A group of analysis laboratories wants to relieve its technicians of carrying samples between stations. It needs a mobile manipulator: a wheeled base with a flat deck, a six-axis collaborative arm and a gripper. It takes tubes and bottles from open benches, sets them in racks on its deck, drives to the next station and unloads. It works indoors on hard, dry floors, through a working day, beside people who walk past without looking. It must stop before it touches them. Surfaces are wiped down daily, so no cable may hang outside.

It charges itself between runs at the laboratories' 48 V station, whose two contacts press with up to 100 N. Other tools already in use must fit the arm.

The maker is a small machine builder. Fifty a year don't pay for hardened moulds, and one fitter builds each arm at a bench.

| Target | Value |
|---|---|
| Yearly volume | 50 |
| Load in the gripper | 3.6 kg |
| Vessels gripped | 10 to 80 mm across |
| Reach, gripping from above | 600 mm out from either long side, 1,000 mm over the floor |
| Clear deck | 450 x 380 mm, carrying 300 N |
| Footprint with the arm folded, over everything that projects | 850 x 550 mm at most |
| Mass | 130 kg |
| Speed | 1 m/s in closed aisles, 0.3 m/s among people |
| Ramp | 1 : 12 |
| Running time | 8 h at a mean 180 W |
| Protection of people | stops before contact, PL d |
| Tool flange | ISO 9409-1-50-4-M6 |
| Charging contacts | 22 mm apart, 70 mm over the floor |

The designer's answer:

## What the loads come to

The hard case is 3.6 kg at full stretch. The links are 385 and 360 mm, the wrist offset 98, and the pads lie 238 mm beyond the last wrist crossing. The load can therefore stand 745 + √(98² + 238²) = 1,002 mm from the shoulder. With estimated link masses the shoulder holds 35 (load) + 19 (gripper) + 24 (wrists) + 22 (forearm) + 16 (upper arm) = 116 N m.

I estimate the robot at 152 kg. On the ramp, with load and full deck, it weighs 186 kg. It needs 1,825 N x 0.083 = 151 N, and about 36 N for rolling.

## Where the arm stands

In the middle of a 720 mm deck, a 164 mm foot leaves 278 mm at each end, too little for the racks. At the rear it leaves 555 x 440 mm clear. The battery, 19 kg, goes ahead of the wheels to balance it.

Sideways, 116 N m moves the mass centre 116 / (156 x 9.81) = 76 mm, or about 84 with the arm's own offset. A rear castor touches the floor at 150 - 22 = 128 mm at worst, so the base stands at rest. If the shoulder's brake shuts in motion, its 200 N m move the centre 131 + 8 = 139 mm: whether the base then tips has to be worked out before release.

The 12.7 mm deck spans 441 mm between the front bar and the arm plate. Under 300 N at mid-span it sags 0.1 mm.

## Turning in an aisle, and keeping the wheels down

Two driven wheels at one end would swing the far corner through a radius of 686 mm. At mid-length they need 418. But mid-length wheels hang at the foot of a ramp: castors 288 mm to each side leave 288 / 12 / 2 = 12 mm under them.

So each wheel shares a swing arm with a front castor. The arm's pivot is 120 mm ahead of the axle, and it rocks ±3.8°. That gives (120 + 84) x 0.066 = 13.5 mm. A spring of 7.4 N/mm over each axle adds grip.

## Stopping before contact

A switching edge stands only 12 mm proud. From 0.3 m/s, with 0.05 s to react and 2 m/s² of braking, the base travels 15 + 22 = 37 mm. Edges alone therefore fail.

Two PL d laser scanners stand at opposite corners, in the slot between base and cabinet. With 0.23 s to react, the base stops in 69 + 22 = 91 mm from 0.3 m/s, inside a field of 420 mm. From 1.18 m/s it needs 618 mm, inside 1,000 mm. The bumpers stay as a backup for what lies under the scan plane.

## Six joints from two cartridges

Planetary gears with 5 arc minutes of play would let the load move 1.5 mm at full stretch. I take hollow strain wave reducers, 100 : 1, with frameless motors. The harness runs through their middle, so none shows outside. Each drive is built on the bench and pushed into its housing.

| Axis | Needs | Drive gives, rated / peak | Reducer, mean / peak |
|---|---|---|---|
| Base turn | acceleration only, on a level floor | 126 / 157 N m | 140 / 204 |
| Shoulder | 116 N m | 126 / 157 | 140 / 204 |
| Elbow | about 55 N m | 126 / 157 | 140 / 204 |
| Wrists 1, 2 and tool roll | 3.6 x 9.81 x 0.257 + 3.7 = 12.8 N m at worst | 14 / 28 | 14 / 36 |
| Each drive wheel | 187 x 0.075 / 2 = 7.0 N m | 12 / 30 | in the bought servo |

Crossed rollers in each reducer carry the next link. The brakes hold 2 x 100 = 200 N m at the large joints and 0.4 x 100 = 40 at the small.

## Three fingers on one screw

Straight slides would need 35 mm of travel for each jaw, open to spills. Three parallelograms do it with pivots. A lead screw moves a bronze spool 10.9 mm. The spool rocks 20 mm cranks, and the 78 mm links carry each pad through 42 mm, from 91 down to 6 mm across.

At 750 N of thrust each pad presses with 750 x 20 / 78 / 3 = 64 N. At a friction of 0.6 they hold 115 N, against a load of 35. A hexagon key in the screw's tip opens the gripper without power.

## Pieces for fifty robots a year

| Pieces | Material | Process, and what it asks |
|---|---|---|
| Chassis, cabinet frame | steel S235 | laser, brake, saw, weld: flat shapes, few bends |
| Skin, door, service panel | steel DC01, 1.52 | laser, brake, powder coat |
| Base cover, two halves | ABS, 3 | vacuum forming in one tool: 1° of draft, blended edges |
| Joint housings, elbow bend | aluminium A356 | sand casting over one core: walls from 4 mm, machined only at fits, cap seams and holes |
| Motor cans, hubs, link tubes, foot | aluminium 6061-T6 | turning |
| Rotor shafts | aluminium 7075-T6 | turning |
| Cable tubes | stainless steel 304 | turning |
| Joint caps, harness carriers | PA12 | powder sintering: no tool for the slanted seam |
| Deck | aluminium 6061-T6 | laser oversize, edge, anodise |
| Swing arms, gripper links, fingers | aluminium 6061-T6 | milling from plate, bar or block |
| Spool | phosphor bronze | turning |

Bought are motors, reducers, bearings, brakes, encoders, wheel servos, castors, scanners, camera, battery and the control units in base and cabinet. The drive boards are made to order, in FR4.

## One harness, no jacket

Two power cores and a bundle of signal cores run from board to board. Each joint has a drive board under its cap. At every board the cores are tied to a carrier, so twist doesn't reach the plugs. A loose loop feeds the twist into a lined tube, which turns with the joint and not with the motor. The battery feeds the drives through an isolator and two contactors in series; the control logic stays live through a stop.

## Order of building, and getting back in

1. Build each drive, push it into its housing, then add hub, cable tube, board and cap.
2. Join the arm from the base out, taking the caps off again to thread and plug in the harness.
3. Weld the chassis; fit electronics, swing arms, castors, scanners and bumpers.
4. Bolt on the cabinet frame; fit equipment, skin, cover and deck.
5. Screw on the arm, drop in the battery, hang the door and close the service panel.

The battery lifts out through a hatch and the doorway. With six screws out and the charging bezel pulled out, the cover's halves lift 10 mm and draw apart diagonally with the cabinet in place. That bares wheels, pivots and scanners.

## Check against the brief

| Target | Verdict |
|---|---|
| 50 a year | suited: the processes need no hardened mould; not costed |
| 3.6 kg | open until summed again with the longer links and the skin, which both add to it. As drawn: 116 of 126 N m at the shoulder, 12.8 of 14 at the wrist, with estimated masses and the load's centre at the pads. With the tool level, it may lie at most 34 mm ahead of them |
| Vessels 10 to 80 mm | met: 6 to 91 |
| 600 mm out, from above | missed: with the tool hanging down, the wrist has to stand 238 mm over the pads, and they get about 480 mm past the bumper's line on the farther side, 535 on the nearer. The two links must together grow by the missing 120 mm, which asks for a larger shoulder drive and a new sum against tipping |
| Deck 450 x 380, 300 N | met: 555 x 440, 0.1 mm of sag |
| 850 x 550 mm | met with the arm folded over the deck: 744 over the bumpers, 474 over bumper and stop button. The arm is drawn reaching out; with the elbow swung forward, its caps end 135 + 74 - 26 = 183 mm from the middle, inside the bumper's 232 |
| 130 kg | missed: about 152, to be weighed. Chassis and cabinet frame must shed these 22 kg, and what the other changes add, through thinner plate or aluminium; their stiffness, and whether so light a base still stands under the longer arm, have to be worked out anew |
| 1 and 0.3 m/s | met: 2.5 rev/s x 0.471 m = 1.18 m/s; held to 0.3 among people |
| Ramp 1 : 12 | met in travel, 13.5 mm for 12, and in torque, 7.0 of 12 N m. The tyres' grip isn't shown: climbing takes 187 N, braking downhill at 2 m/s² 186 x 2 + 151 - 36 = 487 N. The load on the drive wheels has to be worked out, and springs or braking matched to it |
| 8 h at 180 W | met: the battery has 40 Ah, for 48 x 40 / 180 = 10.7 h when new and 48 x 32 / 180 = 8.5 h at 80% of that. With 30 Ah it would be 48 x 30 / 180 = 8.0 h, with no reserve as the battery ages. The larger one weighs 5 kg more and stands 55 mm through the cabinet's floor, under a hatch that is bent up over it |
| Stops before contact, PL d | missed for the arm: it reaches up to about 800 mm past the nearer side, and the field there ends at 320. Arm and gripper must get a capacitive skin to PL d that senses people before they are touched; its range, near benches and past a held vessel, sets the arm's speed and has to be tested. For the base to be tested: the scanners' times and mounting sizes are assumed for their class |
| Tool flange | missed by the pin hole, drawn 6.03 wide where 6 H7 allows 6.012: it must be reamed to that. Spigot, recess, threads and the hole's place are to the standard. The gripper's socket, 16 across, is sunk flush with the floor of the 31.5 recess: 6 mm proud of it, it would keep out a tool with a solid centring boss. To hold it, the flange is 28 mm long where 22 would do for the threads |
| Charging contacts | met: 22 apart, at 70. Their 100 N bend the bracket with 100 x 37 / 317 = 12 N/mm², of 235, and the wheels' brakes hold 2 x 20 / 0.075 = 533 N |

Weak spots that stay open:

- The fields are never muted, so a bench has to stand 320 mm from the side, which leaves only some 170 to 230 mm of its depth within reach. The charging station has to stay under the scan plane, 191 mm over the floor. The laboratories have yet to be asked whether they can grant both.
- The arm has no hard stops. Software and the harness's twist limit its travel. Before release it needs stops or safety-rated limits, as a twisted harness is neither.
- There is no cross rocker. On a floor 2 mm out of plane a rear castor may lift, though the springs keep both drive wheels down. The arm can then rock the base, by about 2 / 256 x 1,002 = 8 mm at the load: a cross rocker must be added, with a lock for while the arm works, as a free one would let the base tip sooner, unless the laboratories can vouch for flatter floors.
- Both encoder gaps in each joint are set by hand, with a shim and a feeler.
- The snap of the charging bezel has yet to be tested for holding force.

The model that follows has none of the four changes named in the table yet: longer links, a lighter chassis and frame, the skin, and the tool flange's pin hole to 6 H7. All four hold up its release, the skin and the longer links most of all: without the skin the arm can strike someone, and the longer links alter drive and balance.

design.py (build123d, millimetres) builds the pieces and their assembly, and ends with product, the parts list, where each made piece names the folder of its shop programs. Its other words: bodies: what moves as one, the first standing still; joins: how the copies of a body hold; joints: a tree, each at 0 in the pose drawn; stops: copies that meet at the end of a range; loops: pins that close a linkage; couples: gears, screws, belts and cables; rolls: how it runs on the floor; springs: their two ends; cables: drawn only; order: each copy with the way it comes from, and how far; show: about six seconds of the product at work; along: threaded on before the wire is fixed; carries: the load of its use; yearly: how many are made in a year; spec: the ratings, loads, sizes and flows of such a product; drives: what moves each axis; tools: tool points with their payload. Part 1 of 5:

FILE: design.py
"""Laboratory mobile manipulator: a wheeled base, a controller cabinet, a six-axis arm and a three-finger gripper.

The front, with its sensor windows, is -x; the door faces -y; the floor is z = 0.
"""
import functools
import math
import re
from typing import NamedTuple

from build123d import *


# ---------------------------------------------------------------- stock and fits
SKIN_T, SHEET_T, PLATE_T, FLOOR_T, ARM_PLATE_T = 1.52, 3.04, 4.76, 7.94, 15.88  # stock gauges
SLIP, CAN_PLAY = 0.04, 0.1  # come off the diameter of a spigot, and of a motor can
CAN_LEAD_IN = 0.8
BOND, BEARING_PLAY, PANE_PLAY = 0.05, 0.02, 0.4  # of a bonded seat, a bonded outer ring, and a pane in its opening
TIGHT, BUSH_FIT, BEARING_FIT = 0.02, 0.04, 0.012  # interference of a dowel, a bush, and a ball bearing's inner ring
EASY = 0.03  # play of a dowel in the piece that slips over it
CABLE_BEND = 3.1  # bend radius of a cable, in diameters
PITCH = {2.5: 0.45, 3: 0.5, 4: 0.7, 5: 0.8, 6: 1, 8: 1.25, 12: 1.75}
CLEAR = {2.5: 2.9, 3: 3.4, 4: 4.5, 5: 5.5, 6: 6.6, 8: 9}
WIDE = {4: 5.5, 6: 7, 8: 10}  # clearance holes where a weldment, a rolled or a formed piece sets the place
CAP_HEAD = {2.5: 4.5, 3: 5.5, 4: 7, 5: 8.5, 6: 10, 8: 13, 12: 18}  # ISO 4762
HEX_KEY = {2.5: 2, 3: 2.5, 4: 3, 5: 4, 6: 5, 8: 6, 12: 10}
SUNK_HEAD = 2.24  # ISO 10642: head diameter over thread diameter
SINK = 0.3  # countersunk heads lie so far under the surface

# ---------------------------------------------------------------- outline of base and cabinet
LENGTH, WIDTH, CORNER_R = 720, 440, 42
DECK_TOP, DECK_T, DECK_EDGE = 735, 12.7, 1
DECK_Z = DECK_TOP - DECK_T
BAND_H, BAND_W = 12, 12
SKIN_Z, SKIN_TOP = 212, 709.5

# ---------------------------------------------------------------- base
FLOOR_Z = 25  # ground clearance
FLOOR_TOP = FLOOR_Z + FLOOR_T
COVER_Z, COVER_CREASE, COVER_TOP, COVER_BEVEL, COVER_T = 34, 158, 180, 16, 3
COVER_DRAFT = 1  # degrees
COVER_BLEND = 7
COVER_PLAY, COVER_GAP = 2, 1  # round the riser; between the cover's two halves, which meet in the corners that have no scanner
COVER_SEAM = -math.degrees(math.atan2(WIDTH / 2 - CORNER_R, LENGTH / 2 - CORNER_R))
COVER_LIFT, COVER_DRAW = 10, 100  # the halves lift over the bumpers together, and draw apart so far in x and in y
COVER_SCREWS = {-1: [(-320, 110), (-200, -176), (130, -176)], 1: [(-200, 176), (260, -100), (300, 60)]}  # of the front and the rear half, reached through the cabinet's floor
LIGHT_Z, LIGHT_H, LIGHT_LEG, LIGHT_PROUD, LIGHT_T = 131, 11, 76, 0.8, 6
WINDOW_Z, WINDOW_W, WINDOW_H = 128, 96, 25
DOCK_Z, DOCK_W, DOCK_H, DOCK_RIM, DOCK_DEPTH = 70, 132, 42, 2, 24
CATCH_W, CATCH_H, CATCH_SPAN, CATCH_T, CATCH_SLIT = 6, 0.9, 28, 1.2, 1  # the bezel's barbs, each on a strip that gives
CONTACT_W, CONTACT_H, CONTACT_T, CONTACT_D, CONTACT_PITCH = 42, 18, 13, 11, 22
BUMPER_Z, BUMPER_H, BUMPER_T, BUMPER_LEG = 23, 18, 12, 96
BUMPER_LEAD_Y = 52
LOAD_L, LOAD_W, LOAD_R = 674, 388, 20  # load plate
LOAD_TOP = COVER_TOP - COVER_T
LOAD_Z = LOAD_TOP - PLATE_T
LOAD_POSTS = [(x, y) for x in (-230, 55, 200) for y in (-146, 146)]
LOAD_POST_D = 22.225
BULKHEAD_X, BULKHEAD_W, BULKHEAD_FOOT, BULKHEAD_WING, BULKHEAD_WINDOW = 213, 380, 276, 32, 124  # its wings reach over the swing arms
LOOM_BUSH, LOOM_D, LOOM_Y, LOOM_Z = (-262, 95), 22, 129, 191  # the front's leads rise through the load plate and run back above it
WELL = (20, 198, 92)  # between base and cabinet, for cables and to lift the electronic units out: from x, to x, half width
CASTOR_X, CASTOR_Y, CASTOR_H, CASTOR_D, CASTOR_W, CASTOR_TRAIL, CASTOR_ROOM, CASTOR_SWAY = 288, 150, 100, 75, 28, 22, 125, 6
CASTOR_PLATE, CASTOR_HOLES = 74, 58
SEAT_L, SEAT_T = 90, FLOOR_T  # the castors' seats and pads
PAD_SCREW_XS, PAD_NOTCH, PAD_END = (58, 83), (63, -6), 96  # from a front castor's axis, rearward and outward; the notch clears bulkhead and cheek
WHEEL_D, WHEEL_W, WHEEL_Y, TYRE_T, WHEEL_WEB, WHEEL_PILOT = 150, 40, 170, 12, 10, 2  # WHEEL_Y: the inner face
GEAR_D, GEAR_FLANGE_D, GEAR_FLANGE_T, GEAR_PCD, GEAR_OUT_D, GEAR_OUT_PCD, SERVO_L = 60, 80, 8, 70, 48, 36, 132
SWING_Y, SWING_T, SWING_PIVOT_X, SWING_STOP_X, SWING_NOSE_X = 143, 22.6, -120, -180, -245  # a swing arm rocks between drive wheel and front castor
PIVOT_D, PIVOT_L, PIVOT_THREAD, BUSH_D, BUSH_L, BUSH_FLANGE, SWING_STOP_D = 16, 25, 18, 18, 12, 1, 21  # two bushes; 0.4 end play
SWING_MID, SWING_R = SWING_Y + SWING_T / 2, GEAR_FLANGE_D / 2 + 1
SPRING_WIRE, SPRING_D, SPRING_COILS, SPRING_FREE = 2.5, 19, 12, 79  # over each axle: 7.4 N/mm, 170 N as fitted, 110 to 230 N as the arm rocks
SPRING_Z, SPRING_PIN, SPRING_PIN_L = WHEEL_D / 2 + SWING_R, 12, 20  # a set screw stands into each of its ends
CHEEK_L, CHEEK_T = 118, ARM_PLATE_T  # the plate that carries a pivot
BATTERY_X, BATTERY_L, BATTERY_W, BATTERY_H, BATTERY_PLAY = -124, 174, 244, 240, 1.5
CHARGE_LEAD, BATTERY_LEAD, BATTERY_PLUG_Z = (-233, 0), (59, 110), 193  # where the battery's two leads rise, and plug in
POWER_CORE_D, CORD_GRIP_D = 5.5, 20  # 6 mm2
HATCH_PAD, HATCH_PAD_Y = (120, 20, 7), 108
SCANNER_X, SCANNER_Y, SCANNER_D = 303, 168, 42
SCANNER_TOP, SCANNER_CAP_D, SCANNER_CAP_H = 213, 56, 6  # a safety scanner's window widens upward
SCANNER_W, SCANNER_H, SCANNER_BEVEL, SCANNER_HOLES, SCANNER_NECK_D, SCAN_Z = 80, 86, 10, 56, 48, 191  # its housing under the load plate, its neck in plate and cover, its scan plane
PORT_D, PORT_L, PORT_Y, PORT_ZS = 12, 8, 22, (153, 137)  # M12 on its back: supply and safety signals, Ethernet
SENSOR_X, SENSOR_W, SENSOR_TOP, SENSOR_FOOT = -327, 84, 145, 45  # bracket of camera and contacts
WHEEL_DRIVER = (125, 130, 180, 52)  # x, length, width, height
NAVIGATOR = (275, 100, 110, 62)

# ---------------------------------------------------------------- cabinet
RISER_FRONT, RISER_REAR, RISER_W, RISER_Z, RISER_GAP = -297, 228, 324, 178, 24  # inside the scanners' axes: each looks along two sides
TRAY_Z = 215  # underside of the cabinet's floor
HATCH_X, HATCH_OPENING, HATCH = -121, (230, 252), (130, 276, 60)  # round the battery and over its plugs, in the cabinet's floor; HATCH: length, width, room under it
HATCH_SCREWS = [(HATCH_X + x, y) for x in (-50, 50) for y in (-132, 132)]
TUBE, RAIL_L = 31.75, 632  # square tube of the frame
LIGHT_TUBE, TAPPED_TUBE = (2.1, 3), (4.76, 5.5)  # its wall and corner radius
FRAME_Y = WIDTH / 2 - SKIN_T - TUBE / 2
LOW_RAIL_Z, TOP_RAIL_Z = TRAY_Z + SHEET_T, DECK_Z - ARM_PLATE_T - TUBE
POST_Z, POST_L = LOW_RAIL_Z + TUBE, TOP_RAIL_Z - LOW_RAIL_Z - TUBE
POST_X, LATCH_POST_X = 234.5, -300
ARM_PLATE_X, ARM_PLATE_L, BAR_L, BAR_X, BAR_SCREW_Y = 267, 160, 412, -270, 165
ARM_PLATE_SCREWS = [(x, side * y) for x, y in ((245, 110), (300, 140)) for side in (-1, 1)]  # flush in the deck, beside the foot
DOOR_FRONT, DOOR_REAR, DOOR_TOP, DOOR_GAP, DOOR_FLANGE = -280, 208, 614, 2, 16
DOOR_RIB_X = -200
HINGE_X, HINGE_D, HINGE_PIN_D, HINGE_T, HINGE_KNUCKLES, HINGE_OPEN = 213.5, 8, 4, 1.5, 9, 181
HINGE_Y, HINGE_Z, HINGE_L = -WIDTH / 2 - 2.6, 214, 398
HINGE_SCREW_ZS = (290, 430, 570)
VENTS, VENT_X, VENT_Z, VENT_PITCH, VENT_RUN, VENT_RISE, VENT_W = 11, -185, 251, 29.2, 63, 68, 4
LATCH_X, LATCH_Z, LATCH_W, LATCH_H, LATCH_T, LATCH_PIVOT = -238, 416, 28, 125, 5, 42
STOP_X, STOP_Z, STOP_HOLE, STOP_COLLAR_D, STOP_HEAD_D, STOP_TRAVEL = 269, 639, 22.3, 60, 32, 4
BUTTONS, BUTTON_Z, BUTTON_D = {"Reset button": 120, "Release button": -40, "Key switch": -100}, 600, 22  # on the back: y
BUTTON_L, KEY_SWITCH_L, KEY_BARREL_D, KEY_TURN, GUARD_D, GUARD_H, GUARD_T = 20, 36, 13, 270, 46, 8, 1.5
ANTENNA_X, ANTENNA_Y, ANTENNA_AF, ANTENNA_H = 320, 162, 35, 17
ANTENNA_THREAD, ANTENNA_STUD, ANTENNA_HOLE = 12, 11, 16
SKIN_SCREW_ZS, SKIN_SCREW_OFF = (280, 460, 640), 8  # far side
MOUNT_L, MOUNT_Z, MOUNT_H, MOUNT_T, MOUNT_SCREW_ZS = 530, 262, 410, PLATE_T, (280, 664)  # equipment plate
MOUNT_Y = FRAME_Y - TUBE / 2 - MOUNT_T  # its face
DIN_W, DIN_H, DIN_RAILS = 35, 7.5, {"Power rail": (104, 340, 292), "Control rail": (-136, 590, 252)}  # EN 60715; x, z, length
CONTROLLER_X, CONTROLLER_Z, CONTROLLER = 108, 530, (235, 177, 47)
FAN_X, FAN_Z, FAN, FAN_T, FAN_HOLES = -170, 452, 92, 25, 82.5
MODULES = {  # on the rails: rail, x, width, height, depth, grams, finish
    "Converter 24 V": ("Power rail", -6, 54, 90, 100, 620, "grey aluminium", "DC converter 48 V to 24 V, 10 A, for a 35 mm rail"),
    "Fuse": ("Power rail", 31, 18, 90, 75, 70, "white plastic", "fuse holder with a 10 x 38 fuse, 60 V DC, 10 A, for a 35 mm rail"),
    "Isolator": ("Power rail", BATTERY_LEAD[0], 36, 90, 80, 260, "white plastic", "two-pole DC circuit breaker and isolator 60 V, 32 A, for a 35 mm rail"),
    "Contactor": ("Power rail", 102, 45, 90, 90, 420, "dark grey plastic", "DC contactor 60 V, 63 A, 24 V coil, with mirror contact, for a 35 mm rail"),
    "Chopper": ("Power rail", 200, 40, 90, 90, 450, "grey aluminium", "braking chopper 56 V with 150 W resistor, for a 35 mm rail"),
    "Precharge": ("Power rail", 233, 22.5, 90, 90, 160, "white plastic", "precharge module 60 V DC: relay with 24 V coil, 47 ohm 25 W resistor and a contact that closes at 98 % of the supply, for a 35 mm rail"),
    "Computer": ("Control rail", -226, 64, 130, 120, 1300, "black aluminium", "fanless computer 12 V, 35 W, for a 35 mm rail"),
    "Network switch": ("Control rail", -171, 40, 100, 90, 380, "blue aluminium", "five-port Ethernet switch with radio and two antenna sockets, 12 V, for a 35 mm rail"),
    "Converter 12 V": ("Control rail", -128, 40, 90, 100, 480, "grey aluminium", "DC converter 48 V to 12 V, 10 A, for a 35 mm rail"),
    "Motion monitor": ("Control rail", -94, 22.5, 100, 100, 150, "yellow plastic", "safe speed monitor 24 V, PL d, for two sine-cosine encoders, with two-channel outputs for standstill and limited speed and two pairs that pick a field set, for a 35 mm rail"),
    "Safety controller": ("Control rail", -48, 67.5, 100, 100, 480, "yellow plastic", "safety controller 24 V, PL e, with 24 safe inputs, 10 safe outputs with off-delay, a safe relay 60 V DC, 4 A and a field bus port, for a 35 mm rail"),
}
CONTACTOR_PITCH = 50

# ---------------------------------------------------------------- arm
ARM_X, ARM_Y, SHOULDER_H = 277, -26, 105
UPPER_ARM, FOREARM, ELBOW_OFFSET = 385, 360, 107
YAW, LEAN, BEND, WRIST_1, WRIST_2, ROLL = 2, 42.5, -96.5, 34, -22.5, 58
CAP_SLANT, CAP_WALL, CAP_EDGE, CAP_BEAD, CAP_ANGLES, CAP_SCREW = 15, 2.5, 5, (0.8, 4), (180, 60, -60), 25
GASKET_T, GASKET_GAP, SEAM_PLAY = 3, 2, 0.4
WALL, RATIO = 4, 100  # of the castings; of the reducers
BRAKE_H, BRAKE_FLANGE, STANDOFF_L, STANDOFF_STUD, BOARD_T, RING_T, RING_GAP = 11, 1.5, 15, 6, 1.6, 3, 1.3
STANDOFF_ANGLE, STANDOFF_HOLE, BRAKE_LEAD_ANGLE, BRAKE_LEAD_D, BRAKE_PLUG = 90, 3.2, 346, 1.6, (5, 3.5, 3)
SIGNAL_D, SIGNAL_PLUG = 2.4, (6, 3, 4)  # the harness's four loose FEP cores of 0.25 mm2, as one bundle
POLE_W, TRACK_OFFSET = 1.28, 1.8  # of the encoder rings: a pole of the master track, and how far that lies outside the chip's middle
SHIM_T = 0.8  # under the motor's encoder ring: peeled from 1.5 until the ring stands 0.4 under its chip, measured from the standoffs
OUTPUT_RING_T, SET_SCREW, SET_SCREW_ANGLE = 5, 6, 125  # the output's encoder ring slides on its tube: it is locked on a feeler of 0.4 over its chip
SADDLE_Y, SADDLE_L, SADDLE_W, GAP_PAD, GAP_PAD_ROOM = -37, 38, 7, (30, 7, 1), 0.75  # on the large can, under the board's bridge; SADDLE_L: between its screws
CARRIER_W, CARRIER_T, CARRIER_POST, CARRIER_LEG, LINER_T, LINER_FIT = 6.8, 3, 10, 2.5, 0.3, 0.1  # the harness's carrier over the board, and the cable tube's liner
TIE_W, TIE_T, TIE_X, TIE_Z = 2.5, 1, -4, 2.3  # cable ties: one on the carrier's bar, one on its finger so high over the board
CLOCK_PIN, CLOCK_PIN_L, CLOCK_PIN_IN, NOTCH_W, NOTCH_L = 4, 8, 5.2, 4.05, 5  # a pin in each spigot finds a notch in its socket's rim
CREASE_Z, CREASE_SLANT, CREASE_W, CREASE_PROUD, CREASE_END = -21, 22, 1.6, 0.4, 10  # low on the first housing
ELBOW_CREASE_Z, ELBOW_CREASE_END = -32, 43  # square round the elbow's housing, up to its branch
SOCKET_ANGLES = tuple(range(30, 360, 60))  # of the screws round a socket, which lie flush and are painted over


class Joint:
    """The sizes of one joint. z runs along its axis to the cap, from where the branch's axis (+x) meets it."""

    def __init__(self, **sizes):
        vars(self).update(sizes)
        self.face = self.mouth - self.seam  # where the next link begins
        self.seat = self.mouth + self.recess + self.flange_t  # the reducer's flange lies on the can's here
        self.ledge = self.seat + self.can_flange
        self.output = self.seat - self.output_h
        self.hub_face = self.output - self.hub_t
        self.spigot_l = self.face - self.hub_face
        self.socket_screw_at = self.spigot_l - self.hub_t / 2
        self.gear_end = self.seat + self.gear_l
        self.input = self.gear_end + 3
        self.rotor_z = self.input + self.shaft_flange
        self.stack_z = self.rotor_z + 2
        self.can_floor = self.stack_z + self.stack + self.winding + 2
        self.can_top = self.can_floor + self.can_end
        self.board_z = self.can_top + BRAKE_FLANGE + STANDOFF_L
        self.motor_ring_z = self.board_z - RING_GAP - RING_T
        self.shim_z = self.motor_ring_z - SHIM_T
        self.board_top = self.board_z + BOARD_T
        self.output_ring_z = self.board_top + RING_GAP
        self.tube_top = self.output_ring_z + OUTPUT_RING_T + 0.5
        self.track_r = self.pole_pairs * POLE_W / math.pi - TRACK_OFFSET  # where the encoder chips stand
        self.ribbon_t = max(self.core_d, SIGNAL_D)
        self.carrier_top = round(self.tube_top + (CABLE_BEND - 0.5) * self.ribbon_t, 1)
        self.recess_d = self.flange_d + 1
        self.seal_z = self.mouth + self.recess  # the seal stops on the reducer's flange
        self.harness_r = (self.can_d + self.d) / 4 - WALL / 2  # between can and housing
        self.collar_d = self.flange_d - 0.2


LARGE = Joint(
    name="Large", d=116, mouth=-60, seam=3, top=74, cap_z=45, cap_pcd=103, cap_m=3, post_d=8, pin_angle=60,
    # strain wave reducer size 25
    recess=6, flange_d=110, flange_t=9, flange_pcd=102, flange_n=8, flange_m=4, flange_screw=16, gear_d=85, gear_l=22, output_d=76, output_h=21,
    output_pcd=57, output_n=8, output_m=5, output_screw=12, input_d=48, input_bore=29, input_pcd=40, input_m=3, input_screw=16, dowel_d=4, dowel_l=16,
    # frameless motor 85 x 27 in its can
    stator_d=85, stack=27, winding=5.5, gap_d=63, rotor_bore=51, rim=2.2, can_d=92, can_flange=4, can_end=9, ledge_t=14, amps=16, brake_ohms=380,
    lead_r=36, lead_out=40, lead_angle=227, lead_d=4.5, motor_plug=(14, 6, 6),
    # rotor shaft, bearing 6805, brake and encoder rings
    shaft_flange=4, shaft_flange_d=55, shaft_grip=11, shaft_bore=19, bearing=(25, 37, 7), inner_ring_d=28.8, brake_bore=24, brake_flats=22.6, brake_d=62, brake_flange_d=88,
    ring_bore=22, ring_d=56, pole_pairs=64, saddle=True,
    # board, cable tube and power cores of 2.5 mm2
    standoff_pcd=80, board_d=100, board_hole=18, tube_d=17.462, tube_bore=12.7, journal_d=16, tube_seat=15, core_d=3.2, power_plug=(10, 5, 6), loop=(32, -22), carrier_screw=10,
    sockets={"axis power": (-41, -9), "axis signal": (-32, 14), "branch power": (33.5, 13), "branch signal": (27, 25), "motor": (0, SADDLE_Y - 7.5), "brake": (36, -8), "wrists": (-35, 3)},
    # hub and its seal
    hub_t=10, spigot_d=100, land_d=104, seal_w=4, socket_m=5, socket_screw=16, socket_thread=11.5,
)
SMALL = Joint(
    name="Small", d=78, mouth=-43, seam=2.5, top=67, cap_z=36, cap_pcd=66.6, cap_m=2.5, post_d=6.6, pin_angle=180,
    # strain wave reducer size 14
    recess=4.5, flange_d=70, flange_t=7, flange_pcd=64, flange_n=6, flange_m=3, flange_screw=12, gear_d=54, gear_l=19.5, output_d=45, output_h=19,
    output_pcd=34, output_n=6, output_m=3, output_screw=8, input_d=38, input_bore=16, input_pcd=31.5, input_m=2.5, input_screw=8, dowel_d=3, dowel_l=12,
    # frameless motor 50 x 14 in its can; its rotor goes on over the bearing
    stator_d=50, stack=14, winding=4, gap_d=35, rotor_bore=26.4, rim=1.6, can_d=58, can_flange=3, can_end=8, ledge_t=11, amps=4.4, brake_ohms=570,
    lead_r=22, lead_out=29.5, lead_angle=233, lead_d=2.8, motor_plug=(10, 4.5, 4),
    # rotor shaft, bearing 6803, brake and encoder rings
    shaft_flange=6, shaft_flange_d=36, shaft_grip=3.3, shaft_bore=13.5, bearing=(17, 26, 5), inner_ring_d=19.9, brake_bore=16.5, brake_flats=15.7, brake_d=37, brake_flange_d=57,
    ring_bore=15.5, ring_d=30, pole_pairs=32, saddle=False,
    # board, cable tube and power cores of 1.5 mm2
    standoff_pcd=49.5, board_d=64, board_hole=14, tube_d=12.7, tube_bore=9, journal_d=12, tube_seat=11, core_d=2.2, power_plug=(7, 4, 4.5), loop=(22, -19.5), carrier_screw=8,
    sockets={"axis power": (-23, -3.5), "axis signal": (-24, 6), "branch power": (20, 9.5), "branch signal": (13, 20), "motor": (0, -27.5), "brake": (22, -5.5)},
    # hub and its seal
    hub_t=7, spigot_d=66, land_d=64, seal_w=3, socket_m=3, socket_screw=10, socket_thread=7.5,
)


class Branch(NamedTuple):
    """The side branch of a housing: its outline (x, radius), its blend into the barrel, and the socket in its end."""
    outline: tuple
    blend: float
    socket_d: float
    socket_l: float
    screw_m: float
    screw_at: float  # from the end
    screw_r: float  # of the surface there
    pin_angle: float
    angles: tuple = SOCKET_ANGLES

    @property
    def length(self):
        return self.outline[-1][0]


UPPER_TUBE_D, UPPER_TUBE_T, FORE_TUBE_D, FORE_TUBE_T, UPPER_SPIGOT_D, UPPER_SPIGOT_L = 82.55, 6.35, 73.025, 7.94, 81, 25
SHOULDER_BRANCH = Branch(((0, 56), (72, 56)), 3, LARGE.spigot_d, LARGE.spigot_l + 0.5, LARGE.socket_m, LARGE.socket_screw_at, 56, LARGE.pin_angle)
ROOT_BRANCH = Branch(((0, 56), (100, 46)), 8, UPPER_SPIGOT_D, UPPER_SPIGOT_L, 5, 17, 47.7, LARGE.pin_angle)
ELBOW_BRANCH = Branch(((0, 51), (63, 51), (64.5, 52.5), (77, 52.5), (88, 44.5)), 4, UPPER_SPIGOT_D, UPPER_SPIGOT_L, 5, 17, 52.5, LARGE.pin_angle)
WRIST_BRANCH = Branch(((0, 37.5), (52.5, 37.5)), 4, SMALL.spigot_d, SMALL.spigot_l + 0.5, SMALL.socket_m, SMALL.socket_screw_at, 37.5, SMALL.pin_angle)
BEND_SPIGOT_D, BEND_SPIGOT_L, BEND_SPIGOT_T, FORE_BORE_L = 64, 30, 5, 90  # the elbow bend's spigot, and the forearm tube's bore for it
FORE_MOUTH = Branch(((0, FORE_TUBE_D / 2),), 0, BEND_SPIGOT_D, BEND_SPIGOT_L, 4, 18, FORE_TUBE_D / 2, SMALL.pin_angle, tuple(22.5 + 45 * k for k in range(8)))
BEND_MOUTH = SHOULDER_BRANCH._replace(angles=SOCKET_ANGLES[1:-1])
BEND_CORNER = SHOULDER_BRANCH._replace(screw_r=57.5, angles=(SOCKET_ANGLES[0], SOCKET_ANGLES[-1]))  # the two screws beside the inner corner, where the skin stands further out
BEND_RELIEF = (14, 8)  # drilled over their countersinks: diameter, depth
BEND_NECK_R, BEND_NECK_L = 46, 16  # the core is held so far in, so that the socket is bored in solid all round
UPPER_TUBE_FROM, UPPER_TUBE_TO = ROOT_BRANCH.length - UPPER_SPIGOT_L, UPPER_ARM - ELBOW_BRANCH.length + UPPER_SPIGOT_L
BEND_L, BEND_H, BEND_FULLNESS = 66, ELBOW_OFFSET + LARGE.face, 2.45  # the elbow bend: along the forearm, along J3
BEND_VENT, BEND_VENT_WAY = (-27, 18, 56), (-0.55, 0.35, 0.75)  # the plug on its back
FORE_TUBE_L = FOREARM - WRIST_BRANCH.length + SMALL.spigot_l - BEND_L
FOOT_D, FOOT_FLANGE, FOOT_RING_D, FOOT_LUG_W, FOOT_LUG_ANGLE, FOOT_PIN_PCD, FOOT_PIN_ANGLE = 164, 20, 132, 24, 150, 148, 217
FOOT_LOCK_Z = 9  # a set screw in the flange's edge bears on each pin
FOOT_PCD, FOOT_START, FOOT_CAVITY_D = 132, 25, 96
TOOL_L, TOOL_SPIGOT, TOOL_RECESS, TOOL_PCD = 28, (63, 6.5), (31.5, 6.2), 50  # ISO 9409-1-50-4-M6
TOOL_LEAD_D, TOOL_COLLAR, TOOL_PLUG_D, TOOL_PLUG_L = 12, (16, 6), 10, 11  # the socket in its middle; its collar is sunk in the recess's floor

# ---------------------------------------------------------------- gripper: z from the tool flange, r from its axis
FINGER_ANGLES = (0, 120, 240)
ADAPTER_D, ADAPTER_SKIRT, ADAPTER_T, PALM_Z = 86, 23, 11, 3
PALM_D, PALM_BORE, PALM_FLAT, PALM_WALL_Z, PALM_FRONT, PALM_TOP, PALM_POCKET_D, PALM_HOLE = 94, 70, 43, 50, 56, 66, 52, 18
ACTUATOR_D, ACTUATOR_L, ACTUATOR_PCD, ACTUATOR_PILOT, LEAD_SCREW_D, LEAD_SCREW_IN, LEAD_SCREW_TOP, LEAD = 53, 37, 44, 22, 8, 10, 88, 2
PALM_PIN, PALM_PIN_IN, PALM_PIN_R, PALM_PIN_ANGLE = 3, 5, 39, 30
OUTER_PIVOT, INNER_PIVOT, LINK_L, CRANK_L, NOSE_D = (55, 42), (34, 70), 78, 20, 8  # (r, z)
OPEN, SHUT = 17, -14.5  # the links' angles
LINK_W, OUTER_LINK_T, INNER_LINK_T, PIN_D, LINK_PLAY = 20, 12, 10, 4, 0.2
LINK_HUMP, LINK_POCKET_Z, LINK_POCKET = (22, 2.5), 42, (22, 4.5, 2.5)  # on the outer link's back: length, height; in the inner link's sides: length, width, depth
LINK_GROOVE = (36, 3.969, 0.3)  # across that back: from the heel, cutter, depth
WAIST_W, WAIST_Z, LINK_GAP, SHIELD_TOP, SHIELD_NOTCH = 15, 16, 3, 70, 7  # the inner link's two shields straddle the outer link's waist, and leave LINK_GAP at most
RELEASE_KEY = 3  # hexagon in the lead screw's tip: the fingers open by hand without power
BRACKET_W, BRACKET_Z, BRACKET_PLATE, BRACKET_SLOT, BRACKET_SCREW_Z, BRACKET_SCREWS = 35, 8, 8, 34, 18, 22
FINGER_W, FINGER_CHEEK, FINGER_SLOT, JAW_W, JAW_FACE, JAW_FROM, JAW_TO, PAD_W, PAD_T = 28, 5.5, 7, 14, 9.4, 11, 29, 8, 2
SPOOL_D, SPOOL_CORE_D, SPOOL_FLANGE, NUT_D, GUIDE_PCD, GUIDE_ANGLE = 36, 17, 3, 12, 29, 60
SPOOL_L = NOSE_D + 0.1 + 2 * SPOOL_FLANGE
SPOOL_Z = INNER_PIVOT[1] + CRANK_L * math.sin(math.radians(OPEN))
GRIP_Z = 165  # the middle of the pads
GRIP_TRAVEL = CRANK_L * (math.sin(math.radians(OPEN)) - math.sin(math.radians(SHUT)))

# ---------------------------------------------------------------- modelling aids
UP, DOWN, FRONT, REAR, NEAR, FAR = (0, 0, 1), (0, 0, -1), (-1, 0, 0), (1, 0, 0), (0, -1, 0), (0, 1, 0)
ON = (Align.CENTER, Align.CENTER, Align.MIN)
UNDER = (Align.CENTER, Align.CENTER, Align.MAX)


def polar(r, angle):
    return r * math.cos(math.radians(angle)), r * math.sin(math.radians(angle))


def at(x, y, z, way=UP):
    """A place whose z points along way."""
    return Location(Plane((x, y, z), z_dir=way))


def circle_of(pcd, n, z, way=UP, start=0):
    return [at(*polar(pcd / 2, start + 360 * k / n), z, way) for k in range(n)]


def radially(r, z, angles=SOCKET_ANGLES):
    return [at(*polar(r, a), z, (*polar(1, a), 0)) for a in angles]


def chamfered(points):
    """The corners of an outline; a third number at a corner chamfers it."""
    corners = []
    for before, p, after in zip(points[-1:] + points[:-1], points, points[1:] + points[:1]):
        if len(p) == 2:
            corners.append(p)
            continue
        for q in (before, after):
            part = p[2] / math.dist(p[:2], q[:2])
            corners.append((p[0] + (q[0] - p[0]) * part, p[1] + (q[1] - p[1]) * part))
    return corners


def outline(points, plane=Plane.XZ, radius=0):
    """A sketch through these corners; on XZ they are (radius, z), ready to revolve."""
    with BuildSketch(plane) as sketch:
        with BuildLine():
            Polyline(*chamfered(list(points)), close=True)
        make_face()
        if radius:
            fillet(sketch.vertices(), radius)
    return sketch.sketch


class Fold(NamedTuple):
    """The section of a bent sheet: corners of its middle line on a plane, thickness and inner radius."""
    plane: Plane
    points: list
    t: float
    r: float


def folded(fold):
    with BuildSketch(fold.plane) as sketch:
        with BuildLine():
            FilletPolyline(*fold.points, radius=fold.r + fold.t / 2)
        trace(line_width=fold.t)
    return sketch.sketch


def rod(d, z0, z1, mode=Mode.ADD):
    with Locations((0, 0, z0)):
        Cylinder(d / 2, z1 - z0, align=ON, mode=mode)


def block(x0, x1, y0, y1, z0, z1, mode=Mode.ADD):
    with Locations(((x0 + x1) / 2, (y0 + y1) / 2, z0)):
        Box(x1 - x0, y1 - y0, z1 - z0, align=ON, mode=mode)


class Holes(NamedTuple):
    """Like holes. Each place is a mouth, with z pointing out of it."""
    places: list
    d: float
    depth: float
    kind: str = "drill"  # drill, ream, tap, or flat for a counterbore
    blind: bool = False
    sink: float = 0  # diameter of a countersink at the mouth
    flare: float = 4  # how far its cone goes on above the mouth


def clearance(places, m, depth):
    return Holes(places, CLEAR[m], depth)


def wide(places, m, depth):
    return Holes(places, WIDE[m], depth)


def countersunk(places, m, depth):
    return Holes(places, CLEAR[m], depth, sink=SUNK_HEAD * m + 2 * SINK)


def counterbores(places, m, depth):
    return Holes(places, CAP_HEAD[m] + 0.5, depth, "flat", True)


def tapped(places, m, depth, blind=False):
    return Holes(places, m, depth, "tap", blind)


def drill(*groups):
    """Cuts groups of holes in the part that is being built. The core hole goes two pitches past a blind thread, and 1 past a blind fit."""
    for g in groups:
        with Locations(*g.places):
            rod(g.d, -g.depth, 1, Mode.SUBTRACT)
            if g.kind == "tap" and g.blind:
                rod(g.d - PITCH[g.d], -g.depth - 2 * PITCH[g.d], 0, Mode.SUBTRACT)
            if g.kind == "ream" and g.blind:
                rod(g.d - 0.2, -g.depth - 1, 0, Mode.SUBTRACT)
                with Locations((0, 0, -g.depth - 1)):
                    Cone(0.1, g.d / 2 - 0.1, 0.3 * (g.d - 0.4), align=UNDER, mode=Mode.SUBTRACT)
            if g.sink:
                with Locations((0, 0, g.flare)):
                    Cone(g.d / 2 - 0.2, g.sink / 2 + g.flare, (g.sink - g.d) / 2 + g.flare + 0.2, align=UNDER, mode=Mode.SUBTRACT)


def threads_of(*groups):
    """The tapped holes of a bought unit, as the product lists them."""
    return [{"male": False, "d": g.d, "pitch": PITCH[g.d], "from": tuple(p.position), "to": tuple((p * Pos(0, 0, -g.depth)).position)}
            for g in groups if g.kind == "tap" for p in g.places]


def male_thread(m, z0, z1):
    return {"male": True, "d": m, "pitch": PITCH[m], "from": (0, 0, z0), "to": (0, 0, z1)}


def turned(profile, *holes):
    with BuildPart() as part:
        revolve(outline(profile), Axis.Z)
        drill(*holes)
    return part.part


def sleeve(bore, d, length, edge=0.3):
    return turned([(bore / 2, 0, edge), (d / 2, 0, edge), (d / 2, length, edge), (bore / 2, length, edge)])


# ================================================================ standard parts
def make_screw(standard):
    """A socket screw; its origin is the middle of the face that bears on the work (of the top, if countersunk or headless)."""
    kind, m, length = re.fullmatch(r"(\w+) M([\d.]+)x(\d+)", standard).groups()
    m, length = float(m), float(length)
    head, top, key = {
        "ISO4762": ([(m / 2, 0), (CAP_HEAD[m] / 2, 0), (CAP_HEAD[m] / 2, m, 0.1 * m), (0, m)], m, HEX_KEY[m]),
        "ISO7380": ([(m / 2, 0), (0.95 * m, 0), (0.95 * m, 0.1 * m), (0.75 * m, 0.38 * m), (0.42 * m, 0.55 * m), (0, 0.55 * m)], 0.55 * m, 0.625 * m),
        "ISO10642": ([(m / 2, (1 - SUNK_HEAD) * m / 2), (SUNK_HEAD * m / 2, 0), (0, 0)], 0, 0.625 * m),
        "ISO4026": ([(m / 2, 0, 0.1 * m), (0, 0)], 0, 0.5 * m),
    }[kind]
    with BuildPart() as screw:
        revolve(outline([(0, -length), (m / 2, -length, 0.1 * m), *head]), Axis.Z)
        with BuildSketch(Plane.XY.offset(top)):
            RegularPolygon(key / 2, 6, major_radius=False)
        extrude(amount=-0.42 * m, mode=Mode.SUBTRACT)
    return screw.part


def make_dowel(d, length):
    return turned([(0, 0), (d / 2, 0, 0.1 * d), (d / 2, length, 0.1 * d), (0, length)])


def standoff_thread(length):
    return tapped([at(0, 0, length)], 3, 7)


def make_standoff(length):
    with BuildPart() as standoff:
        with BuildSketch():
            RegularPolygon(5.5 / 2, 6, major_radius=False)
        extrude(amount=length)
        rod(3, -STANDOFF_STUD, 0)
        drill(standoff_thread(length))
    return standoff.part


# ================================================================ a joint's drive, in two sizes
def flange_screws(s, z):
    return circle_of(s.flange_pcd, s.flange_n, z, DOWN, 180 / s.flange_n)


def output_screws(s, z):
    return circle_of(s.output_pcd, s.output_n, z, DOWN)


def input_screws(s, z):
    return circle_of(s.input_pcd, 4, z, UP, 45)


def standoffs(s, z):
    return circle_of(s.standoff_pcd, 3, z, UP, STANDOFF_ANGLE)


def saddle_screws(s):
    return [at(side * SADDLE_L / 2, SADDLE_Y, s.board_z) for side in (-1, 1) if s.saddle]


def flange_dowel(s, z):
    """Clocks reducer and can in the housing."""
    return at(-s.flange_pcd / 2, 0, z, DOWN)


def output_dowel(s, z):
    """Clocks the hub on the reducer."""
    return at(*polar(s.output_pcd / 2, 180 / s.output_n), z, DOWN)


def lead_slot(s, z):
    """The motor's lead passes it with its plug on."""
    with BuildSketch(Plane.XY.offset(z)) as slot:
        with PolarLocations(s.lead_r, 1, s.lead_angle):
            SlotOverall(s.motor_plug[0] + 3.5, s.motor_plug[1] + 1.5, rotation=90)
    return slot.sketch


def output_threads(s):
    return tapped(output_screws(s, s.output), s.output_m, 1.9 * s.output_m)


def input_threads(s):
    return tapped(input_screws(s, s.input), s.input_m, 6.5)


def make_reducer_housing(s):
    """Circular spline, flange and the outer ring of the crossed roller bearing."""
    nose, flange, r, room = s.output + 2.5, s.seat - s.flange_t, s.gear_d / 2, s.output_d / 2 + 0.3
    return turned(
        [(room, nose), (r, nose, 0.5), (r, flange), (s.flange_d / 2, flange, 0.5), (s.flange_d / 2, s.seat, 0.5), (r, s.seat), (r, s.gear_end, 0.8),
         (s.input_d / 2 + 0.3, s.gear_end), (s.input_d / 2 + 0.3, s.seat - 2), (room, s.seat - 2)],
        clearance(flange_screws(s, flange), s.flange_m, s.flange_t), Holes([flange_dowel(s, flange)], s.dowel_d + EASY, s.flange_t),
        Holes(flange_screws(s, flange), CAP_HEAD[s.flange_m] + 1.2, s.flange_m + 0.2, "flat"))


def make_reducer_output(s):
    """Flexspline and the inner ring of the crossed roller bearing."""
    return turned([(s.input_bore / 2, s.output, 0.5), (s.output_d / 2, s.output, 0.5), (s.output_d / 2, s.seat - 2.3, 0.5), (s.input_bore / 2, s.seat - 2.3)],
                  output_threads(s), Holes([output_dowel(s, s.output)], s.dowel_d + EASY, s.dowel_l - s.hub_t + 1))


def make_wave_generator(s):
    return turned([(s.input_bore / 2, s.seat - 2), (s.input_d / 2, s.seat - 2), (s.input_d / 2, s.input, 0.3), (s.input_bore / 2, s.input, 0.5)], input_threads(s))


def make_stator(s):
    with BuildPart() as stack:
        revolve(outline([(s.gap_d / 2, 0), (s.stator_d / 2, 0, 0.3), (s.stator_d / 2, s.stack, 0.3), (s.gap_d / 2, s.stack)]), Axis.Z)
        with PolarLocations(s.gap_d / 2, 18):
            Box(2.4, 1.2, s.stack, align=ON, mode=Mode.SUBTRACT)  # slot mouths
    return stack.part


def make_windings(s):
    outer, inner, edge = s.stator_d / 2 - s.rim, s.gap_d / 2 + 1.3, 0.2 * s.winding
    with BuildPart() as windings:
        for root, tip in ((0, -s.winding), (s.stack, s.stack + s.winding)):
            revolve(outline([(inner, root), (outer, root), (outer, tip, edge), (inner, tip, edge)]), Axis.Z)
        with Locations((0, 0, -s.winding), (0, 0, s.stack + s.winding)):
            with PolarLocations((outer + inner) / 2, 18, 10):
                Box(outer - inner + 2, 0.8, 1.5 * s.winding, mode=Mode.SUBTRACT)  # between the coils
    return windings.part


def make_rotor(s):
    outer, length = s.gap_d / 2 - 0.6, s.stack + 4
    with BuildPart() as rotor:
        revolve(outline([(s.rotor_bore / 2, 0, 0.5), (outer, 0), (outer, length), (s.rotor_bore / 2, length, 0.5)]), Axis.Z)
        with PolarLocations(outer, 20):
            Box(4, 0.5, length, align=ON, mode=Mode.SUBTRACT)  # between the magnets
    return rotor.part

def can_profile(s, rim=()):
    """rim: further corners on its top, from the outside in."""
    _, bearing_d, bearing_w = s.bearing
    pilot, stator, room, r = (s.gear_d + BOND) / 2, (s.stator_d + BOND) / 2, s.stator_d / 2 - s.rim + 0.6, (s.can_d - CAN_PLAY) / 2
    seat, lip, stack_top = (bearing_d + BEARING_PLAY) / 2, bearing_d / 2 - 1.3, s.stack_z + s.stack
    seat_top = s.can_floor + bearing_w + 0.5  # the reducer locates the shaft; the outer ring finds its place and is bonded there
    step = [(stator, s.gear_end + 1, 0.5), (pilot, s.gear_end + 1)] if s.gear_d > s.stator_d else []
    return [(pilot, s.seat, 0.5), (s.collar_d / 2, s.seat, 0.3), (s.collar_d / 2, s.ledge, 0.5), (r, s.ledge), (r, s.can_top - CAN_LEAD_IN), (r - CAN_LEAD_IN, s.can_top), *rim,
            (lip, s.can_top, 0.3), (lip, seat_top), (seat, seat_top), (seat, s.can_floor, 0.4), (room, s.can_floor), (room, stack_top), (stator, stack_top), *step]


def saddle_plan(z):
    with BuildSketch(Plane.XY.offset(z)) as plan:
        with Locations((0, SADDLE_Y)):
            SlotCenterToCenter(SADDLE_L, SADDLE_W)
    return plan.sketch


def saddle_threads(s):
    return tapped(saddle_screws(s), 3, 6, True)


def can_holes(s):
    return [tapped(standoffs(s, s.can_top), 3, 5.5, True), clearance(flange_screws(s, s.seat), s.flange_m, s.can_flange), Holes([flange_dowel(s, s.seat)], s.dowel_d + EASY, s.can_flange, "ream")]


def make_motor_can(s):
    with BuildPart() as can:
        revolve(outline(can_profile(s)), Axis.Z)
        extrude(lead_slot(s, s.can_top), -s.can_end - 0.5, mode=Mode.SUBTRACT)
        drill(*can_holes(s))
        if s.saddle:  # takes the bridge's 10 W down into can and housing
            extrude(saddle_plan(s.can_top), s.board_z - s.can_top)
            with Locations((0, SADDLE_Y, s.board_z)):
                Box(SADDLE_L - SADDLE_W - 0.4, 2 * SADDLE_W, GAP_PAD_ROOM, align=UNDER, mode=Mode.SUBTRACT)
            drill(saddle_threads(s))
    return can.part


def make_gap_pad():
    """Squeezed by a quarter between saddle and board."""
    with BuildPart() as pad:
        Box(*GAP_PAD, align=ON)
    return pad.part


def shaft_profile(s):
    bearing_bore, _, bearing_w = s.bearing
    bore, pilot, seat, shoulder = s.shaft_bore / 2, (s.input_bore - SLIP) / 2, (s.rotor_bore - BOND) / 2, s.inner_ring_d / 2 - 0.2
    journal, brake, ring = (bearing_bore + BEARING_FIT) / 2, (s.brake_bore - SLIP) / 2, (s.ring_bore - BOND) / 2
    rotor_top, bearing_top, top = s.rotor_z + s.stack + 4, s.can_floor + bearing_w, s.motor_ring_z + RING_T
    return [(bore, s.input - 3), (pilot, s.input - 3, 0.4), (pilot, s.input), (s.shaft_flange_d / 2, s.input, 0.3), (s.shaft_flange_d / 2, s.rotor_z), (seat, s.rotor_z),
            (seat, rotor_top, 0.5), (shoulder, rotor_top), (shoulder, s.can_floor), (journal, s.can_floor), (journal, bearing_top - 0.3), (brake, bearing_top),
            (brake, s.shim_z), (ring, s.shim_z), (ring, top, 0.3), (bore, top, 0.3)]


def shaft_holes(s):
    top = s.rotor_z + s.stack + 4 if s.input_pcd < s.rotor_bore else s.rotor_z  # the screws pass through the large rotor's seat, beside the small one's
    return [counterbores(input_screws(s, top), s.input_m, top - s.input - s.shaft_grip), clearance(input_screws(s, s.input + s.shaft_grip), s.input_m, s.shaft_grip)]


def make_rotor_shaft(s):
    with BuildPart() as shaft:
        revolve(outline(shaft_profile(s)), Axis.Z)
        drill(*shaft_holes(s))
        with PolarLocations((s.brake_flats - SLIP) / 2, 2):  # flats that drive the brake's disc
            block(0, 5, -s.brake_bore, s.brake_bore, s.can_floor + s.bearing[2] + 0.5, s.board_z, Mode.SUBTRACT)
    return shaft.part


def make_bearing_inner(s):
    return sleeve(s.bearing[0], s.inner_ring_d, s.bearing[2])


def make_bearing_outer(s):
    return sleeve(s.inner_ring_d + 0.5, s.bearing[1], s.bearing[2])


def make_brake(s):
    """Coil, springs and armature of the ring brake, drawn released."""
    bore, slot, r, flange = s.inner_ring_d / 2 + 0.6, s.brake_d / 2 - 2, s.brake_d / 2, s.brake_flange_d / 2
    with BuildPart() as brake:
        revolve(outline([(bore, 0), (flange, 0), (flange, BRAKE_FLANGE), (r, BRAKE_FLANGE), (r, BRAKE_H, 0.5), (bore, BRAKE_H), (bore, 5.2), (slot, 5.2), (slot, 2.3), (bore, 2.3)]), Axis.Z)
        extrude(lead_slot(s, 0), BRAKE_FLANGE, mode=Mode.SUBTRACT)
        if s.saddle:
            block(-flange, flange, -flange, SADDLE_Y + SADDLE_W / 2 + 1, 0, BRAKE_FLANGE, Mode.SUBTRACT)  # the flange's flat
        drill(clearance(standoffs(s, BRAKE_FLANGE), 3, BRAKE_FLANGE))
    return brake.part


def make_brake_disc(s):
    z0, z1 = s.can_floor + s.bearing[2] + 0.5 - s.can_top, s.shim_z - s.can_top
    with BuildPart() as disc:
        rod(s.inner_ring_d, z0, z1)
        rod(s.brake_d - 5, 2.5, 5)
        with BuildSketch(Plane.XY.offset(z0)):
            Circle(s.brake_bore / 2)
            Rectangle(s.brake_flats, 2 * s.brake_bore, mode=Mode.INTERSECT)
        extrude(amount=z1 - z0, mode=Mode.SUBTRACT)
    return disc.part


def make_encoder_shim(s):
    return sleeve(s.ring_bore + 0.1, s.ring_bore + 6, SHIM_T, 0.05)


def make_motor_encoder_ring(s):
    return sleeve(s.ring_bore, s.ring_d, RING_T)


def ring_thread(s):
    return tapped(radially(s.ring_d / 2, OUTPUT_RING_T / 2, [0]), 3, (s.ring_d - s.journal_d) / 2 + 0.3)


def make_output_encoder_ring(s):
    with BuildPart() as ring:
        add(sleeve(s.journal_d, s.ring_d, OUTPUT_RING_T))
        drill(ring_thread(s))
    return ring.part


def make_support_bush(s):
    """Sits in the board, whose top is z = 0, and centres the cable tube; it turns only as fast as the joint."""
    bore, r = s.journal_d / 2 + 0.03, (s.board_hole + BUSH_FIT) / 2
    return turned([(bore, -BOARD_T - 0.6, 0.4), (r, -BOARD_T - 0.6, 0.3), (r, 0), (r + 1, 0), (r + 1, 0.8), (bore, 0.8)])


def cable_tube_profile(s):
    """Its shoulder stops on the hub; its journal runs in the support bush and carries the output's encoder ring."""
    bore, r, foot, journal = s.tube_bore / 2, s.tube_d / 2, (s.tube_seat - BOND) / 2, (s.journal_d - SLIP) / 2
    return [(bore, s.hub_face, 0.4), (foot, s.hub_face, 0.3), (foot, s.output), (r, s.output), (r, s.board_z - 4), (journal, s.board_z - 2), (journal, s.tube_top, 0.3), (bore, s.tube_top, 0.4)]


def make_cable_tube(s):
    return turned(cable_tube_profile(s))


def make_tube_liner(s):
    """Pushed in tight, it keeps the twisting cores off the steel."""
    r, top = (s.tube_bore + LINER_FIT) / 2, s.tube_top + LINER_T
    return turned([(r - LINER_T, s.hub_face), (r, s.hub_face, 0.2), (r, s.tube_top, 0.3), (r + 1, s.tube_top), (r + 1, top), (r - LINER_T, top, 0.5)])


def finger_face(s):
    """Where the branch's cores come up through the board's notch and are tied."""
    return s.harness_r - s.ribbon_t / 2


def carrier_way(s):
    """From the second standoff, under the harness's loop, to the third and on to the finger."""
    _, first, last = (tuple(p.position)[:2] for p in standoffs(s, 0))
    return [first, (first[0] + 8.5, s.loop[1]), (last[0] - 8.5, s.loop[1]), last, (finger_face(s) - CARRIER_T / 2, -CARRIER_W - 0.2)]


def make_harness_carrier(s):
    """Both ends of the harness are tied to it, so that no twist or pull reaches a plug; it holds the loop off the encoder ring."""
    way, face, side = carrier_way(s), finger_face(s), CARRIER_W / 2
    with BuildPart() as carrier:
        with BuildSketch(Plane.XY.offset(s.carrier_top)):
            for a, b in zip(way, way[1:]):
                SlotCenterPoint(((a[0] + b[0]) / 2, (a[1] + b[1]) / 2), b, CARRIER_W)
        extrude(amount=-CARRIER_T)
        with Locations(*standoffs(s, 0)[1:]):
            rod(CARRIER_W + 3, s.board_top + CARRIER_POST, s.carrier_top)
        block(face - CARRIER_T, face, -side, side, s.board_top + 0.5, s.board_top + 6.5)  # the finger
        block(face - CARRIER_T, face, -side - CARRIER_LEG, -side, s.board_top + TIE_Z + TIE_W / 2 + 0.4, s.carrier_top)
        drill(countersunk(standoffs(s, s.carrier_top)[1:], 3, CARRIER_POST))
    return carrier.part


def make_cable_tie(s):
    """Drawn tight round the carrier and this size's cores, which lie along x on z = 0."""
    bar, cores = CARRIER_W / 2, s.core_d + SIGNAL_D / 2
    with BuildPart() as tie:
        with BuildSketch(Plane.YZ) as band:
            inside = Polygon((-bar, -CARRIER_T), (bar, -CARRIER_T), (cores + 0.05, 0), (cores + 0.05, s.ribbon_t + 0.05), (-cores - 0.05, s.ribbon_t + 0.05), (-cores - 0.05, 0), align=None)
            offset(amount=TIE_T)
            with Locations((cores + 0.5, 0.5)):
                Rectangle(4, 3.5, align=(Align.MIN, Align.CENTER))  # its head
            add(inside, mode=Mode.SUBTRACT)
        extrude(band.sketch, TIE_W / 2, both=True)
    return tie.part


def make_drive_board(s):
    with BuildPart() as board:
        with BuildSketch():
            Circle(s.board_d / 2)
            Circle(s.board_hole / 2, mode=Mode.SUBTRACT)
            with PolarLocations(s.standoff_pcd / 2, 3, STANDOFF_ANGLE):
                Circle(STANDOFF_HOLE / 2, mode=Mode.SUBTRACT)
            for screw in saddle_screws(s):
                with Locations((screw.position.X, screw.position.Y)):
                    Circle(STANDOFF_HOLE / 2, mode=Mode.SUBTRACT)
            with PolarLocations(s.lead_out + 10, 1, s.lead_angle):  # notches for the motor's lead, the harness and the cap's posts
                SlotCenterToCenter(20, s.lead_d + 2, mode=Mode.SUBTRACT)
            with Locations((s.harness_r - SIGNAL_D, 0)):
                RectangleRounded(20, 2 * s.core_d + SIGNAL_D + 4, 2, align=(Align.MIN, Align.CENTER), mode=Mode.SUBTRACT)
            with Locations(*[polar(s.cap_pcd / 2, angle) for angle in CAP_ANGLES]):
                Circle(s.post_d / 2 + 0.7, mode=Mode.SUBTRACT)
        extrude(amount=BOARD_T)
    return board.part


def make_plug(length, width, height):
    """A keyed plug in its board socket, long along y."""
    with BuildPart() as plug:
        Box(width, length, height, align=ON)
        chamfer(plug.edges().filter_by(Axis.Z).group_by(Axis.X)[0], 1)  # the key
    return plug.part


def plugs_on(s):
    """Piece, size and place of the plug in each socket; all stand on top of the board."""
    kinds = {"power": (f"{s.name} harness plug", s.power_plug), "wrists": ("Small harness plug", SMALL.power_plug), "signal": ("Signal plug", SIGNAL_PLUG),
             "motor": (f"{s.name} motor plug", s.motor_plug), "brake": ("Brake plug", BRAKE_PLUG)}
    return {name: (*kinds[name.split()[-1]], Pos(x, y, s.board_top) * Rot(0, 0, 90 * (name == "motor"))) for name, (x, y) in s.sockets.items()}


def make_hub_seal(s):
    """z = 0 lies on the reducer's flange; its lip is drawn 0.2 into the hub's land."""
    r, land, back = (s.recess_d + BUSH_FIT) / 2, s.land_d / 2, -s.seal_w
    return turned([(land + 0.5, back), (r, back, 0.3), (r, 0, 0.3), (r - 1.1, 0), (r - 1.1, back + 1), (land + 1.3, back + 1), (land + 0.6, -1), (land - 0.2, -1.5)])


def collar_profile(s):
    """What a hub or the foot has inside the housing: the seal's land, the pilot on the reducer's output and the seat of the cable tube."""
    step, top, land, room, pilot, tube = s.mouth + 0.8, s.seal_z - 0.4, s.land_d / 2, s.gear_d / 2 + 1, (s.output_d + SLIP) / 2, s.tube_seat / 2
    return [(s.collar_d / 2, step, 0.3), (land, step), (land, top, 0.7), (room, top, 0.5), (room, s.output + 1.8), (pilot, s.output + 1.8, 0.4),
            (pilot, s.output), (tube, s.output, 0.3), (tube, s.hub_face, 0.3)]


def clock_pin(socket, spigot_d, angle):
    """Where a pin stands on the spigot that this socket takes."""
    return socket * radially(spigot_d / 2, -NOTCH_L / 2, [angle])[0]


def clock_holes(places, wall=None):
    return Holes(places, CLOCK_PIN - TIGHT, wall or CLOCK_PIN_IN, "ream", not wall)


def hub_profile(s):
    r = (s.spigot_d - SLIP) / 2
    return [(r, s.hub_face, 0.8), (r, s.face), (s.collar_d / 2, s.face), *collar_profile(s)]


def hub_bolt_holes(s):
    return [counterbores(output_screws(s, s.hub_face), s.output_m, s.output_m + 0.3), clearance(output_screws(s, s.hub_face), s.output_m, s.hub_t),
            Holes([output_dowel(s, s.hub_face)], s.dowel_d - TIGHT, s.hub_t, "ream")]


def hub_pin(s):
    return clock_pin(Pos(0, 0, s.face), s.spigot_d, s.pin_angle)


def hub_side_holes(s):
    return [tapped(radially(s.spigot_d / 2, s.face - s.socket_screw_at), s.socket_m, s.socket_thread, True), clock_holes([hub_pin(s)])]


def make_hub(s):
    return turned(hub_profile(s), *hub_bolt_holes(s), *hub_side_holes(s))


def seam_ring_profile(s):
    bore, r, t = s.flange_d / 2, s.d / 2 - 0.4, s.seam - SEAM_PLAY
    return [(bore, 0), (r, 0), (r, t, 0.3), (bore, t, 0.3)]


def make_seam_ring(s):
    return turned(seam_ring_profile(s))


# ================================================================ housings, caps and links
def cap_plane(s, above=0):
    """The slanted seam of the cap, highest at the branch."""
    return Plane(Pos(0, 0, s.cap_z) * Rot(0, -CAP_SLANT, 0)).offset(above)


def cap_posts(s):
    """Where the cap's posts stand on the housing's bosses."""
    spots = [polar(s.cap_pcd / 2, a) for a in CAP_ANGLES]
    return [at(x, y, round(s.cap_z + x * math.tan(math.radians(CAP_SLANT)) - 3)) for x, y in spots]


def cap_screws(s):
    return [post * Pos(0, 0, CAP_SCREW - 2 * s.cap_m) for post in cap_posts(s)]


def socket_of(branch):
    """The mouth of a branch's socket: z points out of it."""
    return Location(Plane((branch.length, 0, 0), x_dir=UP, z_dir=REAR))


def socket_screws(branch, socket):
    return [socket * p for p in radially(branch.screw_r, -branch.screw_at, branch.angles)]


def socket_holes(branch, socket):
    return countersunk(socket_screws(branch, socket), branch.screw_m, branch.screw_r - branch.socket_d / 2 + 0.5)


def cut_notch(branch, socket):
    """For the pin that clocks the spigot."""
    with Locations(socket * Rot(0, 0, branch.pin_angle)):
        block(branch.socket_d / 2 - 1, branch.screw_r + 3, -NOTCH_W / 2, NOTCH_W / 2, -NOTCH_L, 1, Mode.SUBTRACT)


def socket_profile(branch):
    r = branch.socket_d / 2
    return [(0, -branch.socket_l), (r, -branch.socket_l), (r, -0.5), (r + 0.5, 0), (0, 0)]


def crease(s, z, slant, end):
    with BuildPart() as bead:
        rod(s.d + 2 * CREASE_PROUD, s.mouth, 0)
        with Locations(Pos(0, 0, z) * Rot(0, -slant, 0)):
            block(-s.d, end, -s.d, s.d, -CREASE_W / 2, CREASE_W / 2, Mode.INTERSECT)
    return bead.part


@functools.cache
def housing_skin(s, branch):
    """Barrel and branch, blended, before the cap's seam is cut."""
    with BuildPart() as skin:
        with Locations((0, 0, s.mouth)):
            Cylinder(s.d / 2, s.top - s.mouth, align=ON, rotation=(0, 0, 180))
        revolve(outline([(0, 0), *[(x, -r) for x, r in branch.outline], (branch.length, 0)]), Axis.X)
        fillet(skin.edges().filter_by(GeomType.BSPLINE), branch.blend)
        if branch is SHOULDER_BRANCH:
            add(crease(s, CREASE_Z, CREASE_SLANT, CREASE_END))
        if branch is ELBOW_BRANCH:
            add(crease(s, ELBOW_CREASE_Z, 0, ELBOW_CREASE_END))
    return skin.part


@functools.cache
def housing_room(s, branch):
    """The cored hollow, above the ledge that carries the drive."""
    floor, shoulder, neck = s.ledge + s.ledge_t, branch.length - branch.socket_l, branch.socket_d / 2 - 3.5
    (x0, r0), (x1, r1) = branch.outline[:2]
    inside = lambda x: r0 + (r1 - r0) * (x - x0) / (x1 - x0) - WALL - 0.5
    with BuildPart() as barrel:
        with Locations((0, 0, floor)):
            Cylinder(s.d / 2 - WALL, s.top - floor, align=ON, rotation=(0, 0, 180))
        fillet(barrel.edges().group_by(Axis.Z)[0], 3)
    with BuildPart() as boss:  # for a screw of the cap
        with BuildSketch(Plane.XY.offset(-4 * s.cap_m - 3)):
            SlotCenterPoint((0.5, 0), (1, 0), s.post_d - 0.4)
        extrude(amount=s.top)
        fillet(boss.edges().group_by(Axis.Z)[0], 2)
    with BuildPart() as room:
        revolve(outline([(0, 0), (0, -inside(0)), (shoulder - 10, -inside(shoulder - 10)), (shoulder - 3, -neck), (branch.length, -neck), (branch.length, 0)]), Axis.X)
        block(-1, shoulder + 2, -s.d, s.d, -s.d, floor + 3.5, Mode.SUBTRACT)
        add(barrel.part)
        with Locations(*[Pos(post.position) * Rot(0, 0, angle) for post, angle in zip(cap_posts(s), CAP_ANGLES)]):
            add(boss.part, mode=Mode.SUBTRACT)
    return room.part


def housing_holes(s):
    spot_faces = Holes([p * Pos(0, 0, 5) for p in cap_posts(s)], s.post_d + 0.4, 5, "flat", True)
    dowel = Holes([flange_dowel(s, s.ledge)], s.dowel_d - TIGHT, s.dowel_l - s.hub_t, "ream", True)
    return [tapped(flange_screws(s, s.ledge), s.flange_m, s.ledge_t - 3 * PITCH[s.flange_m] - 2, True), dowel, spot_faces, tapped(cap_posts(s), s.cap_m, 2.5 * s.cap_m, True)]


def housing_bore(s):
    recess, pilot = s.recess_d / 2, s.can_d / 2
    return [(0, s.mouth), (recess + 0.7, s.mouth), (recess, s.mouth + 0.7), (recess, s.ledge), (pilot + 0.7, s.ledge), (pilot, s.ledge + 0.7), (pilot, s.ledge + s.ledge_t + 1), (0, s.ledge + s.ledge_t + 1)]


def housing(s, branch):
    socket = socket_of(branch)
    with BuildPart() as casting:
        add(housing_skin(s, branch))
        add(housing_room(s, branch), mode=Mode.SUBTRACT)
        split(bisect_by=cap_plane(s), keep=Keep.BOTTOM)
        revolve(outline(housing_bore(s)), Axis.Z, mode=Mode.SUBTRACT)
        revolve(outline(socket_profile(branch), Plane(socket * Rot(90, 0, 0))), Axis.X, mode=Mode.SUBTRACT)
        cut_notch(branch, socket)
        drill(*housing_holes(s), socket_holes(branch, socket))
    return casting.part
